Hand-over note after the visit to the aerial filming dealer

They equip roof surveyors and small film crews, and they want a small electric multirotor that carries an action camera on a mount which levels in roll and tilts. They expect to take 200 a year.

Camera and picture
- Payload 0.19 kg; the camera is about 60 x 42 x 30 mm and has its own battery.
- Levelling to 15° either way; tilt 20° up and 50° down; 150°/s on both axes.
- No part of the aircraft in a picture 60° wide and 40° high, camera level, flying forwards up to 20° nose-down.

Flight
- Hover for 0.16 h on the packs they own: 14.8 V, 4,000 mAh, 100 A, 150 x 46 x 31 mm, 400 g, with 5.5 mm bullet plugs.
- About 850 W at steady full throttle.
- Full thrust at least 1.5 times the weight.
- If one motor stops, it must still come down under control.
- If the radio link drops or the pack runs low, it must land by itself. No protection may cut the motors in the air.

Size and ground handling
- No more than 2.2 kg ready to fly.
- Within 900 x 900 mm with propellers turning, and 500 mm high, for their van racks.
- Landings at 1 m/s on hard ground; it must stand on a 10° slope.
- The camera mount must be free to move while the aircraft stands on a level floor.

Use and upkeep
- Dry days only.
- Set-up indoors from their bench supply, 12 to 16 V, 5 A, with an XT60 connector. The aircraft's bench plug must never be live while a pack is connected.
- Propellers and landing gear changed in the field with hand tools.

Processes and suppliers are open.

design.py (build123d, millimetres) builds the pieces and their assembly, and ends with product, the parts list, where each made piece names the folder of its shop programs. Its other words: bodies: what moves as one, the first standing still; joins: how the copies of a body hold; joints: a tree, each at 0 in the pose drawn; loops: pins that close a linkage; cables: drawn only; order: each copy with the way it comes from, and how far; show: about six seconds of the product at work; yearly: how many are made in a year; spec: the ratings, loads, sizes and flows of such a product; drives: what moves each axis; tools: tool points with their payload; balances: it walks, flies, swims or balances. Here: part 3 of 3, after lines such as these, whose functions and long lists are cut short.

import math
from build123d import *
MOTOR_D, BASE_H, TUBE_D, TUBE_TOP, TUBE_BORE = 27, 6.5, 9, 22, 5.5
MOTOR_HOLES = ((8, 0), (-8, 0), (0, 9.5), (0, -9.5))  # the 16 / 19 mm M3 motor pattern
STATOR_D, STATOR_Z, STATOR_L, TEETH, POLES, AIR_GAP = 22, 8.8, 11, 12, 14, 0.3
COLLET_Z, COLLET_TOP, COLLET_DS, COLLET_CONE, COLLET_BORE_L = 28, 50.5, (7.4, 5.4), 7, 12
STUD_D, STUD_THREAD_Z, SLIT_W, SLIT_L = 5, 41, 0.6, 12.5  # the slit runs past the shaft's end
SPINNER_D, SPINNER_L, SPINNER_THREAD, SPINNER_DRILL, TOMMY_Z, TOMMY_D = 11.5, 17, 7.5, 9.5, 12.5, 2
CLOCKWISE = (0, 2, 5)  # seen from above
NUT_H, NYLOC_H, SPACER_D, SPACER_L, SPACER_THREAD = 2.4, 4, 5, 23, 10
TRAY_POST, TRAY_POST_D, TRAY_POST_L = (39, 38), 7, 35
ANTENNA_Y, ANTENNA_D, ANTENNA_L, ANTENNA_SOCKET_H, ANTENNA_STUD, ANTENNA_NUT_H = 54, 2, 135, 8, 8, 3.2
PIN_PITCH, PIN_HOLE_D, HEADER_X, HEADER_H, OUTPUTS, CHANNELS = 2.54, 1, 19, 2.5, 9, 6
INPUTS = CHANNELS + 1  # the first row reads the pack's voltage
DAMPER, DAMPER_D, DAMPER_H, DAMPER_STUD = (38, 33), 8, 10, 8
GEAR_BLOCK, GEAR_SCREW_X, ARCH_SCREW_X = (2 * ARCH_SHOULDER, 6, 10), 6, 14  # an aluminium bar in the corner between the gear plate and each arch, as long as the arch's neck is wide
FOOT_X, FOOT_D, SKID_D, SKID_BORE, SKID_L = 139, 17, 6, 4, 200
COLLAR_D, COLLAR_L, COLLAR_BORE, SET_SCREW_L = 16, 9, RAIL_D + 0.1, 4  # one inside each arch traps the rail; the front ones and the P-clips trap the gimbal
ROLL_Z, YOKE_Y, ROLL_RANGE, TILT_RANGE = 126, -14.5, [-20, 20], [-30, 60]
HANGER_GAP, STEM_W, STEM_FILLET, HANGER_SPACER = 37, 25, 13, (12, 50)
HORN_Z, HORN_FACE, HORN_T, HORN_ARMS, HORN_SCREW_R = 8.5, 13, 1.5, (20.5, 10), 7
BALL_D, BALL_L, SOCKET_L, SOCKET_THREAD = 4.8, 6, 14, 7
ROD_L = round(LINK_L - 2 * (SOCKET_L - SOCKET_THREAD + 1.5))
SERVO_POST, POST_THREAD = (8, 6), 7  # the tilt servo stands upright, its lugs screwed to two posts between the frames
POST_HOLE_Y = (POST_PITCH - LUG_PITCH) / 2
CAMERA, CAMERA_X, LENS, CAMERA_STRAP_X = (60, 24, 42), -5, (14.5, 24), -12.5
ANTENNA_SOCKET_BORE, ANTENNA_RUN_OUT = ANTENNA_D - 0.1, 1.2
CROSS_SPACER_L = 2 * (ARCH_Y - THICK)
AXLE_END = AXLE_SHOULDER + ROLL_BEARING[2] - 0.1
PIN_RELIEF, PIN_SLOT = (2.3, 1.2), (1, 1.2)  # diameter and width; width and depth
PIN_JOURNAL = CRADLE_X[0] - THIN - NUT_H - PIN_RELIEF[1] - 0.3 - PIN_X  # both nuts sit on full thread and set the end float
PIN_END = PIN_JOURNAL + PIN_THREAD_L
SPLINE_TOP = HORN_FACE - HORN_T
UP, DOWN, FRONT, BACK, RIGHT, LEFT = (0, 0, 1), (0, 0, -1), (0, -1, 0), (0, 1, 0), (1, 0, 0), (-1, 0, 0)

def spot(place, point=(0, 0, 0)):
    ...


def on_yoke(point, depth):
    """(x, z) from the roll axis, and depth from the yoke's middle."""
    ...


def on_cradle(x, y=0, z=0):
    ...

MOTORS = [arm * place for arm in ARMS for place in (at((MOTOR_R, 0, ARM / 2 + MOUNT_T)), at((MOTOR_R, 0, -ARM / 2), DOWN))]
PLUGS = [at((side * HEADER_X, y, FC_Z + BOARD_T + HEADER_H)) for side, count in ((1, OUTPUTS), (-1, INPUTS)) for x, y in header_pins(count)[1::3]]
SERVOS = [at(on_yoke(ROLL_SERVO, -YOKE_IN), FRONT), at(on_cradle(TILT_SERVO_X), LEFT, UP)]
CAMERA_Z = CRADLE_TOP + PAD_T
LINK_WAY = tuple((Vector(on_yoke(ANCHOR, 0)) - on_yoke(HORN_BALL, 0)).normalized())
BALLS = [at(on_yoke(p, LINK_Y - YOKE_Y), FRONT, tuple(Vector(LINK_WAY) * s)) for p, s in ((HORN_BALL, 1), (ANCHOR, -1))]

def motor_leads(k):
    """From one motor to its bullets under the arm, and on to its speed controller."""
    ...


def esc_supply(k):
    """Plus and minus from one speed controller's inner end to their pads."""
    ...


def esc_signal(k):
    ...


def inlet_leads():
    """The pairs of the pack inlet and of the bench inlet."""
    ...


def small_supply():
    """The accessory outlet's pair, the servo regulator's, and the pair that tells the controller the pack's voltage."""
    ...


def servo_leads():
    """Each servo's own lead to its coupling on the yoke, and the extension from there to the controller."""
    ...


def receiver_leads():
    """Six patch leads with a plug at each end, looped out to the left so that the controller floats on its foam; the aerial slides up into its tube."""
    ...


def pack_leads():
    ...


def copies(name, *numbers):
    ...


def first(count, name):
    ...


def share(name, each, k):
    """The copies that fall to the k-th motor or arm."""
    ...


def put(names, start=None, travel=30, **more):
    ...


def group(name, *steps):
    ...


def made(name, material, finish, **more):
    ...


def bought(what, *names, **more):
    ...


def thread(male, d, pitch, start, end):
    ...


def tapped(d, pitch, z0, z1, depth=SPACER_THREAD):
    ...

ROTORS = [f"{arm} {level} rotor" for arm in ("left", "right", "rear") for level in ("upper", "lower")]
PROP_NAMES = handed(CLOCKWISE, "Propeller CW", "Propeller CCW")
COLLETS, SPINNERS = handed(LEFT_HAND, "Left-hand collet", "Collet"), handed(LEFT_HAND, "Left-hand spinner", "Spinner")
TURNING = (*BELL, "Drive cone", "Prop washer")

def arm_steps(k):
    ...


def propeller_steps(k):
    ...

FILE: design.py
GIMBAL_STEPS = [
    group("idler", put("Tilt bush-1"), put("Idler plate-1", LEFT), put("Idler plate-2", RIGHT), put("Tilt pin-1", LEFT, 35), put("Pin nut-1", RIGHT)),
    group("tilt servo", put(["Servo case-2", "Servo output-2"]), put(first(2, "Servo post"), RIGHT), put(first(2, "Tilt servo screw"), LEFT)),
    group("cradle", put("Right upright-1"), put("Servo horn-2", RIGHT), put(first(2, "Upright screw"), LEFT), put(first(2, "Upright nut"), RIGHT),
          put("@tilt servo", RIGHT), put("Horn screw-2", LEFT), put("Camera tray-1", LEFT), put("Left upright-1", LEFT),
          put("@idler", LEFT), put("Pin lock nut-1", RIGHT)),
    group("rear frame", put("Yoke bar-2"), put(share("Dowel", 4, 1), FRONT), put(["Yoke left-2", "Yoke right-2"], FRONT), put(copies("Lock screw", 3, 4), BACK), put(copies("Lock nut", 3, 4), FRONT)),
    group("front hanger", put("Front hanger-1"), put(["Roll bearing outer-1", "Roll bearing inner-1"], BACK), put(copies("Grommet", 5, 6), FRONT),
          put(first(2, "Hanger spacer"), BACK), put(copies("Hanger screw", 1, 2), FRONT)),
    group("rear hanger", put("Rear hanger-1"), put(["Roll bearing outer-2", "Roll bearing inner-2"], FRONT), put(copies("Grommet", 7, 8), BACK)),
    group("link", put("Pushrod-1"), put(["Link socket-1", "Link ball-1"], tuple(-Vector(LINK_WAY))), put(["Link socket-2", "Link ball-2"], LINK_WAY),
          put("Servo horn-1", BACK), put("Ball screw-1", FRONT), put("Ball nut-1", BACK)),
    group("gimbal", put("Yoke bar-1"), put(share("Dowel", 4, 0), BACK), put(["Yoke left-1", "Yoke right-1"], BACK), put(["Servo case-1", "Servo output-1"], BACK),
          put(["Lock screw-1", "Lock screw-2", "Servo screw-1"], FRONT), put(["Lock nut-1", "Lock nut-2", "Servo nut-1"], BACK),
          put(first(4, "Yoke spacer"), BACK), put([*first(2, "Left yoke screw"), *first(2, "Bar screw")], FRONT),
          put("Roll axle-1", BACK), put("@cradle", BACK, 70), put(first(2, "Right yoke screw"), FRONT), put("@rear frame", BACK, 40),
          put([*copies("Left yoke screw", 3, 4), *copies("Right yoke screw", 3, 4), *copies("Bar screw", 3, 4)], BACK),
          put("@front hanger", FRONT, 60), put("@rear hanger", BACK), put(copies("Hanger screw", 3, 4), BACK),
          put("Axle washer-1", FRONT), put("Axle screw-1", FRONT), put("Axle washer-2", BACK), put("Axle screw-2", BACK),
          put("Anchor spacer-1", FRONT), put("@link", FRONT), put(["Horn screw-1", "Anchor screw-1"], FRONT), put("Ball nut-2", BACK, 12),
          put("Servo lead tie-1", in_place="tied"))]
GEAR_STEPS = [
    group("shelf", put("Shelf-1"), put(first(2, "P-clip"), UP), put(first(2, "Shelf screw"), DOWN), put(first(2, "Shelf nut"), UP), put("Servo regulator-1", UP)),
    group("rear arch", put("Arch centre-2"), put(copies("Grommet", 3, 4), BACK)),
    group("gear", put("Arch centre-1"), put(first(2, "Grommet"), FRONT), put(first(2, "Arch leg"), FRONT), put(first(4, "Leg screw"), FRONT), put(first(4, "Cross spacer"), BACK),
          put(first(2, "Rail"), BACK, 120), put(first(2, "Rail collar"), BACK, 120), put("@gimbal", BACK, 120), put("@shelf", BACK, 60), put(copies("Rail collar", 3, 4), BACK),
          put(copies("Collar screw", 1, 3), LEFT), put(copies("Collar screw", 2, 4), RIGHT), put("@rear arch", BACK), put(copies("Arch leg", 3, 4), BACK),
          put(copies("Leg screw", 5, 6, 7, 8), BACK), put(copies("Skid stopper", 2, 3), LEFT), put(copies("Skid stopper", 6, 7), RIGHT), put(first(2, "Skid"), BACK, SKID_L),
          put(copies("Skid stopper", 1, 5), FRONT, 70), put(copies("Skid stopper", 4, 8), BACK, 70)),
    group("gear top", put("Gear plate-1"), put(first(2, "Gear block"), DOWN), put(first(4, "Gear screw"), UP))]
HUB_STEPS = [
    group("upper plate", put("Hub plate-2"), put(first(4, "Post screw"), DOWN), put(first(4, "Tray post"), UP)),
    group("power board", put("Distribution board-1"), put("Board grommet-1", UP)),
    group("deck", put("Power deck-1"), put(first(4, "Board screw"), DOWN), put(first(4, "Stud nut"), UP), put("@power board", UP), put(first(4, "Board nut"), UP),
          put("Lead tie-1", in_place="tied"), put(first(4, "Damper"), DOWN), put(first(4, "Damper nut"), UP), put("@gear top", DOWN), put(share("Damper nut", 4, 1), DOWN),
          put(copies("Speed controller", 2, 4, 6), UP), put(copies("Speed controller", 1, 3, 5), UP)),
    group("controller board", put("Flight controller-1"), put(["Output header-1", "Input header-1"], UP)),
    group("controller", put("Controller plate-1"), put(share("Board screw", 4, 1), DOWN), put(share("Stud nut", 4, 1), UP), put("@controller board", UP), put(share("Board nut", 4, 1), UP)),
    group("tray", put("Battery tray-1"), put("Pack pad-1", UP), put("Antenna socket-1", UP), put("Antenna nut-1", DOWN)),
    put("Hub plate-1"), put(first(2, "Rear post screw"), UP), put(copies("Root nut", 7, 8), DOWN), *[put(f"@arm {n}", UP) for n in (1, 2, 3)],
    put("@upper plate", UP), put(first(4, "Root bolt") + first(2, "Long root bolt"), UP, 40), put(first(6, "Root nut"), DOWN), put(first(4, "Deck post"), DOWN),
    put("@deck", DOWN), put(first(4, "Deck screw"), DOWN), put("@gear", DOWN), put(first(2, "Arch screw"), FRONT), put(copies("Arch screw", 3, 4), BACK),
    put(first(4, "Foam pad"), UP), put("@controller", UP, 50), *[put(copies("Servo plug", *range(n, len(PLUGS) + 1, 2)), UP) for n in (1, 2)],
    put("Receiver-1", UP), *[put(copies("Servo plug", *range(len(PLUGS) + n, len(PLUGS) + CHANNELS + 1, 2)), LEFT) for n in (1, 2)],
    put("@tray", UP), put(share("Post screw", 4, 1), UP), put("Antenna tube-1", UP), put("Antenna cap-1", UP)]
FINAL_STEPS = [
    *[put(copies("Bullet set", n, n + 2), path=[(0, 0, -15), (0, -150, 0)]) for n in (1, 2)], *[put(name, DOWN) for name in share("Bullet set", 2, 2)], put(first(3, "Lead sleeve"), DOWN),
    put(first(3, "Inner cable tie") + first(3, "Outer cable tie"), in_place="tied"),
    put("Servo coupling-1", BACK, 20), put("Servo coupling-2", BACK, 20), put(["XT60 inlet-1", "Pack inlet-1", "Accessory outlet-1"], FRONT),
    put("Camera pad-1", FRONT, 70), put(["Camera-1", "Camera lens-1", "Camera display-1"], FRONT, 70), put("Camera strap-1", in_place="tied"),
    put(["Battery pack-1", "Pack plug-1", "Pack plug pin-1", "Pack socket-1", "Balance plug-1"], UP, 40), put("Pack strap-1", in_place="tied")]

LAMINATE, ALUMINIUM, PURPLE, BRIGHT = "phenolic laminate", "aluminium 6061-T6", "#7a1f6e anodised aluminium", "aluminium"
MOTOR_NAME, SERVO_NAME = "brushless outrunner motor 27 x 27.5, 3 mm shaft, balanced, 750 rpm/V, 14.8 V 13 A", "micro servo 23 x 12, metal gears, 5 V 0.8 A, 0.3 N m"
ADAPTER_NAME, PLUG_NAME = "collet propeller adapter for a 3 mm shaft, M5 in either hand, with spinner nut", "5.5 mm bullet plug, 120 A, sleeved"
CAMERA_NAME, LINK_NAME, PACK_NAME = "action camera 60 x 42 x 30, self-contained with its own battery", "ball link M2, 4.8 mm ball", "lithium polymer pack 4S 14.8 V 4000 mAh 25C"

STUD, STUD_NUT = [thread(True, STUD_D, 0.8, (0, 0, COLLET_TOP), (0, 0, STUD_THREAD_Z))], [thread(False, STUD_D, 0.8, (0, 0, 0), (0, 0, SPINNER_THREAD))]

product = {
    "name": "Y6 coaxial multirotor with two-axis camera gimbal",
    "yearly": 200,
    "pieces": {
        **{name: piece for plate_name in ("Hub plate", "Power deck", "Gear plate", "Arch centre", "Arch leg", "Shelf", "Front hanger", "Rear hanger", "Yoke bar", "Yoke left", "Yoke right")
           for name, piece in made(plate_name, LAMINATE, "black plastic").items()},
        **{name: piece for plate_name in ("Idler plate", "Left upright", "Right upright", "Camera tray") for name, piece in made(plate_name, LAMINATE, "#6e6a66 plastic").items()},
        **made("Battery tray", LAMINATE, "#c2b8a2 plastic"), **made("Controller plate", LAMINATE, "#c2b8a2 plastic"),
        **made("Arm", "aluminium 6063-T6", BRIGHT), **made("Skid", ALUMINIUM, "#303032 anodised aluminium"), **made("Rail", ALUMINIUM, "#303032 anodised aluminium"),
        **made("Cross mount", ALUMINIUM, BRIGHT), **made("Crush sleeve", ALUMINIUM, BRIGHT),
        **made("Gear block", ALUMINIUM, BRIGHT, threads=[thread(False, 3, 0.5, (side * x, y, z), (side * x, -y, -z)) for side in (-1, 1)
                                                         for x, y, z in ((GEAR_SCREW_X, 0, GEAR_BLOCK[2] / 2), (ARCH_SCREW_X, GEAR_BLOCK[1] / 2, 0))]),
        **made("Rail collar", ALUMINIUM, BRIGHT, threads=[thread(False, 3, 0.5, (COLLAR_D / 2, 0, COLLAR_L / 2), (COLLAR_BORE / 2, 0, COLLAR_L / 2))]),
        **made("Servo post", ALUMINIUM, BRIGHT, threads=[*tapped(3, 0.5, 0, SPACER_L, POST_THREAD),
                                                         thread(False, 2, 0.4, *[(side * SERVO_POST[0] / 2, POST_HOLE_Y, SPACER_L / 2) for side in (1, -1)])]),
        **made("Propeller CW", "PA6-GF30", "#75705f plastic"), **made("Propeller CCW", "PA6-GF30", "#75705f plastic"),
        **made("Deck post", ALUMINIUM, BRIGHT, folder="spacer", threads=tapped(3, 0.5, 0, SPACER_L)),
        **made("Yoke spacer", ALUMINIUM, BRIGHT, folder="spacer", threads=tapped(3, 0.5, 0, SPACER_L)),
        **made("Hanger spacer", ALUMINIUM, BRIGHT, threads=tapped(3, 0.5, 0, HANGER_GAP)),
        **made("Cross spacer", ALUMINIUM, BRIGHT, threads=tapped(4, 0.7, 0, CROSS_SPACER_L)),
        **made("Roll axle", "aluminium 7075-T6", BRIGHT, threads=tapped(3, 0.5, -AXLE_END, AXLE_END)),
        **made("Tilt pin", "stainless steel 303", "stainless steel", threads=[thread(True, 3, 0.5, (0, 0, PIN_END), (0, 0, PIN_JOURNAL + PIN_RELIEF[1]))]),
        # The nylon sockets are undersize on the rod's thread and lock it; a half turn of one sets the camera level
        **made("Pushrod", "stainless steel 304", "stainless steel", threads=[thread(True, 2, 0.4, (0, 0, end * ROD_L / 2), (0, 0, end * (ROD_L / 2 - SOCKET_THREAD))) for end in (-1, 1)]),
        **made("Tilt bush", "acetal (POM)", "white plastic"),
        **made("Antenna socket", "acetal (POM)", "white plastic", threads=[thread(True, 4, 0.7, (0, 0, -ANTENNA_STUD), (0, 0, -ANTENNA_RUN_OUT))]),
        **made("Skid stopper", "rubber EPDM", "black rubber"),
        **made("Flight controller", "FR4", "#1c3f8c plastic"), **made("Distribution board", "FR4", "black plastic"),
        **bought("ISO7380 M3x25", "Root bolt", finish="zinc steel"), **bought("ISO7380 M3x30", "Long root bolt", finish="zinc steel"), **bought("ISO7045 M3x12", "Rear post screw"),
        **bought("ISO10511 M3", "Root nut", "Mount nut", "Pin lock nut", "Board nut", "Shelf nut"), **bought("ISO10511 M3", "Damper nut", finish="blackened steel"),
        **bought("ISO10642 M3x8", "Mount screw"), **bought("ISO4762 M3x25", "Mount bolt"), **bought("ISO7045 M3x6", "Lower motor screw"),
        **bought("ISO7045 M3x8", "Deck screw", "Post screw", "Axle screw", "Right yoke screw"), **bought("ISO7045 M3x12", "Board screw"),
        **bought("ISO4032 M3", "Stud nut", "Pin nut"), **bought("ISO4026 M3x4", "Collar screw"), **bought("ISO2338 2x4", "Dowel", finish="blackened steel"),
        **bought("ISO7380 M3x8", "Hanger screw", "Left yoke screw", "Gear screw", "Arch screw", finish="blackened steel"),
        **bought("ISO7380 M3x10", "Bar screw", "Shelf screw", finish="blackened steel"), **bought("ISO7045 M4x12", "Leg screw"),
        **bought("ISO7045 M2x6", "Upright screw"), **bought("ISO7045 M2x6", "Horn screw", finish="blackened steel"),
        **bought("ISO7045 M2x8", "Servo screw", "Tilt servo screw"), **bought("ISO7045 M2x10", "Ball screw"), **bought("ISO7045 M2x8", "Lock screw", finish="blackened steel"),
        **bought("ISO7045 M2x14", "Anchor screw"), **bought("ISO4032 M2", "Lock nut", "Servo nut", "Ball nut", "Upright nut"),
        **bought("ISO7089 M3", "Axle washer"),
        **bought("nylon hexagon nut M4, DIN 934", "Antenna nut", finish="white plastic", material="PA6", threads=[thread(False, 4, 0.7, (0, 0, 0), (0, 0, ANTENNA_NUT_H))]),
        **bought("flanged ball bearing MF105ZZ, 5 x 10 x 4", "Roll bearing outer", "Roll bearing inner", material="bearing steel 100Cr6", finish="steel"),
        **bought(MOTOR_NAME, "Motor base", material=ALUMINIUM, finish=PURPLE, threads=[thread(False, 3, 0.5, (*p, 0), (*p, BASE_H)) for p in MOTOR_HOLES]),
        **bought(MOTOR_NAME, "Motor cap", material=ALUMINIUM, finish=PURPLE), **bought(MOTOR_NAME, "Motor can", material="mild steel S235", finish="nickel"),
        **bought(MOTOR_NAME, "Motor shaft", "Grub screw", "E-clip", material="stainless steel 420", finish="stainless steel"),
        **bought(MOTOR_NAME, "Motor bearing outer", "Motor bearing inner", material="bearing steel 100Cr6", finish="steel"),
        **bought(MOTOR_NAME, "Shim", material="brass C260", finish="brass"), **bought(MOTOR_NAME, "Magnet set", material="steel", finish="nickel", grams=6),
        **bought(MOTOR_NAME, "Stator core", material="electrical steel M270-35A", finish="#4d564f paint", grams=13),
        **bought(MOTOR_NAME, "Stator winding", material="copper", finish="copper", grams=9),
        **bought(ADAPTER_NAME, "Collet", "Left-hand collet", material="aluminium 7075-T6", finish=BRIGHT, threads=STUD),
        **bought(ADAPTER_NAME, "Spinner", "Left-hand spinner", material=ALUMINIUM, finish=BRIGHT, threads=STUD_NUT),
        **bought(ADAPTER_NAME, "Drive cone", "Prop washer", material=ALUMINIUM, finish=BRIGHT),
        **bought("brushless multirotor speed controller 25 A, 14.8 V, with 5 V 2 A output, no low-voltage cut-off, in red sleeve", "Speed controller", finish="#a8341f plastic", material="PVC", grams=24),
        **bought("three 3.5 mm bullet connectors, 30 A, sleeved", "Bullet set", finish="black plastic", material="PVC", grams=4),
        **bought("heat-shrink sleeve 7 mm", "Lead sleeve", finish="black rubber", material="rubber"),
        **bought("cable tie 4.8 mm", "Inner cable tie", "Outer cable tie", "Lead tie", "Servo lead tie", finish="white plastic", material="PA6", flexible=True),
        **bought("double-sided foam pad 12 x 12 x 4", "Foam pad", finish="white plastic", material="foam"),
        **bought("brass spacer 2.2 x 4.5 x 4", "Anchor spacer", finish="brass", material="brass C360"),
        **bought("nylon standoff M3 x 35, tapped at both ends", "Tray post", finish="#ece6d4 plastic", material="PA6", threads=tapped(3, 0.5, 0, TRAY_POST_L)),
        **bought("pin header 3 x 9, 2.54 mm", "Output header", finish="black plastic", material="PBT-GF30", grams=2),
        **bought("pin header 3 x 7, 2.54 mm", "Input header", finish="black plastic", material="PBT-GF30", grams=1.5),
        **bought("three-pin servo plug, 2.54 mm, 3 A", "Servo plug", finish="black plastic", material="PA6"),
        **bought("three-pin servo plug and socket, 2.54 mm, 3 A", "Servo coupling", finish="black plastic", material="PA6"),
        **bought("six-channel radio receiver, 5 V 0.05 A, with end pins and failsafe", "Receiver", finish="black plastic", material="ABS", grams=10),
        **bought("switching regulator, 14.8 V to 5 V 3 A, sleeved", "Servo regulator", finish="black plastic", material="PVC", grams=10),
        **bought(PACK_NAME, "Battery pack", finish="#141a3c plastic", material="PVC", grams=400),
        **bought(PLUG_NAME, "Pack plug", finish="black plastic", material="PVC", grams=3), **bought(PLUG_NAME, "Pack plug pin", finish="brass", material="brass C360"),
        **bought("5.5 mm bullet socket, 120 A, sleeved", "Pack socket", finish="#b8301c plastic", material="PVC", grams=4),
        **bought("JST-XH five-pin balance plug", "Balance plug", finish="white plastic", material="PA6"),
        **bought("XT60 plug, 60 A", "XT60 inlet", finish="#e0b020 plastic", material="PA6", grams=4),
        **bought("two-pole 5.5 mm bullet connector, 120 A", "Pack inlet", finish="#2f6db5 plastic", material="PA6", grams=9),
        **bought("two-pole accessory plug, 3 A, sleeved", "Accessory outlet", finish="#2f6db5 plastic", material="PA6"),
        **bought("hook-and-loop strap 25 mm with buckle", "Pack strap", finish="black fabric", material="fabric"),
        **bought("hook-and-loop strap 20 mm", "Camera strap", finish="black fabric", material="fabric"),
        **bought("antenna tube 2 mm", "Antenna tube", finish="#f0dcc8 plastic", material="PA6"),
        **bought("antenna cap", "Antenna cap", finish="black rubber", material="rubber"),
        **bought("rubber bobbin mount 8 x 10, 45 Shore A, two M3 x 8 studs", "Damper", finish="black rubber", material="rubber NR", grams=2,
                 threads=[thread(True, 3, 0.5, (0, 0, 0), (0, 0, -DAMPER_STUD)), thread(True, 3, 0.5, (0, 0, DAMPER_H), (0, 0, DAMPER_H + DAMPER_STUD))]),
        **bought("rubber grommet 10 x 13 x 2", "Grommet", "Board grommet", finish="black rubber", material="rubber"),
        **bought("nylon P-clip 10 mm", "P-clip", finish="black plastic", material="PA6"),
        **bought("self-adhesive non-slip rubber pad 100 x 40 x 1", "Pack pad", finish="black rubber", material="rubber NR"),
        **bought("self-adhesive non-slip rubber pad 56 x 20 x 1", "Camera pad", finish="black rubber", material="rubber NR"),
        **bought(SERVO_NAME, "Servo case", finish="black plastic", material="ABS", grams=12.5),
        **bought(SERVO_NAME, "Servo output", finish="brass", material="brass C360", grams=1.3, threads=[thread(False, 2, 0.4, (0, 0, SPLINE_TOP), (0, 0, SPLINE_TOP - 6))]),
        **bought("four-arm servo horn for a 4.8 mm spline", "Servo horn", finish="#e6ded2 plastic", material="PA6"),
        **bought(LINK_NAME, "Link ball", finish="brass", material="brass C360"),
        **bought(LINK_NAME, "Link socket", finish="black plastic", material="PA6", threads=[thread(False, 2, 0.4, (SOCKET_L, 0, 0), (SOCKET_L - SOCKET_THREAD, 0, 0))]),
        **bought(CAMERA_NAME, "Camera", finish="#b9b2a6 plastic", material="PC", grams=90),
        **bought(CAMERA_NAME, "Camera lens", finish="black plastic", material="PC", grams=10),
        **bought(CAMERA_NAME, "Camera display", finish="#3a3a2c plastic", material="PC")},
    "bodies": {
        "frame": ["Hub plate-1"],
        **{rotor: [*(f"{name}-{k + 1}" for name in TURNING), *share("Shim", 2, k), *share("Motor bearing inner", 2, k), COLLETS[k], PROP_NAMES[k], SPINNERS[k]] for k, rotor in enumerate(ROTORS)},
        "yoke": ["Roll axle-1", "Servo screw-1", "Servo nut-1", "Servo lead tie-1", "Tilt bush-1", *first(4, "Yoke spacer"), *first(8, "Dowel"), *first(2, "Servo post"), *first(2, "Tilt servo screw"),
                 *(copy for name in ("Roll bearing inner", "Axle washer", "Axle screw", "Yoke bar", "Yoke left", "Yoke right", "Servo case", "Servo coupling", "Idler plate") for copy in first(2, name)),
                 *(copy for name in ("Left yoke screw", "Right yoke screw", "Bar screw", "Lock screw", "Lock nut") for copy in first(4, name))],
        "horn": ["Servo output-1", "Servo horn-1", "Horn screw-1", "Link ball-1", "Ball screw-1", "Ball nut-1"],
        "link": ["Pushrod-1", *first(2, "Link socket")],
        "cradle": ["Servo output-2", "Servo horn-2", "Horn screw-2", "Tilt pin-1", "Pin lock nut-1", "Pin nut-1", "Left upright-1", "Right upright-1", "Camera tray-1",
                   "Camera pad-1", "Camera-1", "Camera lens-1", "Camera display-1", "Camera strap-1", *first(2, "Upright screw"), *first(2, "Upright nut")]},
    # Every screw in a metal thread and every plain steel nut is set with medium threadlocker
    "joins": [
        *[[name, f"Motor shaft-{k + 1}", "clamp"] for k, name in enumerate(COLLETS)],  # the spinner draws the slit taper into the drive cone; no screw crosses the slit
        *[[f"Crush sleeve-{k + 1}", f"Arm-{k // 4 + 1}", "glue"] for k in range(12)],
        *[[f"Dowel-{k + 1}", f"{name}-{k // 4 + 1}", "press"] for k in range(8) for name in ("Yoke bar", "Yoke left" if k % 4 < 2 else "Yoke right")],
        ["Lead tie-1", "Power deck-1", "tie"], ["Servo lead tie-1", "Yoke right-1", "tie"], ["Pack pad-1", "Battery tray-1", "glue"], ["Camera pad-1", "Camera tray-1", "glue"],
        *[[f"{tie} cable tie-{n}", f"Arm-{n}", "tie"] for n in (1, 2, 3) for tie in ("Inner", "Outer")],
        *[[f"Inner cable tie-{(n + 1) // 2}", f"Bullet set-{n}", "tie"] for n in range(1, 7)],
        # Speed controllers, controller plate, receiver and regulator are stuck on with double-sided foam tape that peels off
        *[[f"Speed controller-{n}", under, "glue"] for k in (2, 4, 6) for n, under in ((k, "Power deck-1"), (k - 1, f"Speed controller-{k}"))],
        *[[pad, plate_, "glue"] for pad in first(4, "Foam pad") for plate_ in ("Hub plate-2", "Controller plate-1")],
        ["Receiver-1", "Hub plate-2", "glue"], ["Servo regulator-1", "Shelf-1", "glue"],
        ["Output header-1", "Flight controller-1", "solder"], ["Input header-1", "Flight controller-1", "solder"],
        *[[f"Servo plug-{k + 1}", pins, "press"] for k, pins in enumerate(["Output header-1"] * OUTPUTS + ["Input header-1"] * INPUTS + ["Receiver-1"] * CHANNELS)],  # held by their contact springs
        ["Pack strap-1", "Battery pack-1", "tie"], ["Camera strap-1", "Camera tray-1", "tie"],  # hook-and-loop straps that hold pack and camera down on their trays
        ["Camera display-1", "Camera-1", "glue"],
        ["Camera tray-1", "Left upright-1", "glue"], ["Camera tray-1", "Right upright-1", "glue"],  # tabs set in epoxy
        *[[idler, half, "glue"] for idler in first(2, "Idler plate") for half in first(2, "Yoke left")],  # tabs set in epoxy
        ["Antenna tube-1", "Antenna socket-1", "press"], ["Antenna cap-1", "Antenna tube-1", "press"],
        *[[f"Skid stopper-{k + 1}", f"Skid-{k // 4 + 1}", "press"] for k in range(8)],
        *[[f"Grommet-{k + 1}", f"Rail-{k % 2 + 1}", "press"] for k in range(8)],
        *[[f"Grommet-{k + 1}", ("Arch centre-1", "Arch centre-2", "Front hanger-1", "Rear hanger-1")[k // 2], "snap"] for k in range(8)],
        ["Board grommet-1", "Distribution board-1", "snap"],
        # Retaining compound
        ["Roll bearing outer-1", "Front hanger-1", "glue"], ["Roll bearing outer-2", "Rear hanger-1", "glue"], ["Roll axle-1", "Yoke bar-1", "glue"],
        *[[f"Servo horn-{n}", f"Servo output-{n}", "press"] for n in (1, 2)],
        *[join for n in (1, 2) for join in ([f"P-clip-{n}", f"Rail-{n}", "clamp"], ["Tilt bush-1", f"Idler plate-{n}", "press"])]],
    "joints": [
        *[{"name": rotor, "type": "hinge", "on": "frame", "moves": rotor, "at": spot(MOTORS[k], (0, 0, STATOR_Z)), "axis": DOWN if k in CLOCKWISE else UP} for k, rotor in enumerate(ROTORS)],
        {"name": "roll", "type": "hinge", "on": "frame", "moves": "yoke", "at": on_yoke((0, 0), 0), "axis": BACK, "range": ROLL_RANGE},
        {"name": "roll horn", "type": "hinge", "on": "yoke", "moves": "horn", "at": spot(SERVOS[0], (0, 0, HORN_Z)), "axis": BACK},
        {"name": "link swing", "type": "hinge", "on": "horn", "moves": "link", "at": spot(BALLS[0]), "axis": BACK},
        {"name": "tilt", "type": "hinge", "on": "yoke", "moves": "cradle", "at": on_cradle(0), "axis": RIGHT, "range": TILT_RANGE}],
    "loops": [{"between": ["link", "frame"], "at": spot(BALLS[1]), "axis": BACK}],  # both ends of the link are ball joints that swing in one plane
    "drives": [
        *[{"joint": rotor, "by": [f"Stator core-{k + 1}", f"Magnet set-{k + 1}"], "rated": 0.12, "peak": 0.16, "speed": 8900 * 6} for k, rotor in enumerate(ROTORS)],
        {"joint": "roll", "by": ["Servo case-1", "Servo output-1"], "rated": 0.13, "peak": 0.38, "speed": 350},  # the link gives 1.3 to 1 when level, 2 to 1 at the ends
        {"joint": "tilt", "by": ["Servo case-2", "Servo output-2"], "rated": 0.1, "peak": 0.3, "speed": 460}],
    "tools": [{"on": "Camera tray-1", "at": on_cradle(CAMERA_X, 0, CAMERA_Z + CAMERA[2] / 2), "payload_kg": 0.19}],
    "balances": True,  # it flies
    # Pack rail, 14.8 V, 22 A in hover, 58 A at steady full throttle and 80 A at the motors' peak, from a pack that gives 100 A: its two 120 A bullets, which lie unplugged,
    #   go into the blue pack inlet; 10 AWG leads to the distribution board, which is laid out for the peak. Pulling the bullets or disarming by radio stops all drives.
    #   Nothing in the motors' rail opens by itself, since that would drop the craft: it has no fuse, and the speed controllers have no cut-off.
    # Pack watch: a divider on the distribution board sends an eleventh of the pack's voltage to input row 1. The controller's buzzer warns from 14.0 V; at 13.2 V,
    #   or when the radio link is lost, the controller levels the craft, lets it down on its barometer and disarms.
    # Bench inlet, 12 to 16 V 5 A: the XT60 feeds the rail for set-up through a fuse and a diode, so its pins are dead while the pack is in.
    # Six motors, 13 A peak each: 18 AWG pair from the board to a 25 A speed controller, three twisted 20 AWG phases through 3.5 mm bullets; no brake or encoder.
    # Logic rail, 5 V 0.3 A: from the first and third speed controllers, up their signal leads to outputs 1 and 3, each through its own diode on the controller's board,
    #   so that either supply can fail; or from the USB socket in the controller's front edge, by which it is set up;
    #   the controller makes 3.3 V for its processor, gyros, barometer and compass. A serial socket in its rear edge takes telemetry, GPS or new firmware.
    # Outputs 1 to 6: one three-wire lead to each speed controller. Input rows 2 to 7: patch leads from the receiver, which they also feed; dividers bring its pulses down to 3.3 V.
    # Servo rail, 5 V 3 A: the regulator on the shelf, fed from the board through a 2 A fuse, plugs into output 9 and feeds outputs 7 (roll) and 8 (tilt), 0.8 A each at stall,
    #   through an extension and a coupling on the yoke. The blue outlet gives pack voltage to accessories through a 3 A fuse; the camera has its own cell and no lead.
    "cables": [*[cable for k in range(6) for cable in (*motor_leads(k), *esc_supply(k), *esc_signal(k))],
               *inlet_leads(), *small_supply(), *servo_leads(), *receiver_leads(), *pack_leads()],
    # Plugs, bullets and sleeves come in on their leads, which are soldered and laid as each board goes in, before their ties are closed
    # A damper is held by its steel end disc while its nut is run on
    "order": [*[step for k in range(3) for step in arm_steps(k)], *GIMBAL_STEPS, *GEAR_STEPS, *HUB_STEPS, *FINAL_STEPS, *[step for k in range(6) for step in propeller_steps(k)]],
    "show": [{"move": {**dict.fromkeys(ROTORS, 720 * (k + 1)), "roll": roll, "tilt": tilt}, "seconds": 1.2, "steady": True}
             for k, (roll, tilt) in enumerate(((0, 60), (18, 20), (-18, 0), (0, -30), (0, 0)))],
    "spec": {"grams": 1850, "volts": 14.8, "watts": 850, "run_hours": 0.16,
             "loads": [{"on": name, "newtons": 8, "way": UP} for name in PROP_NAMES]},
}
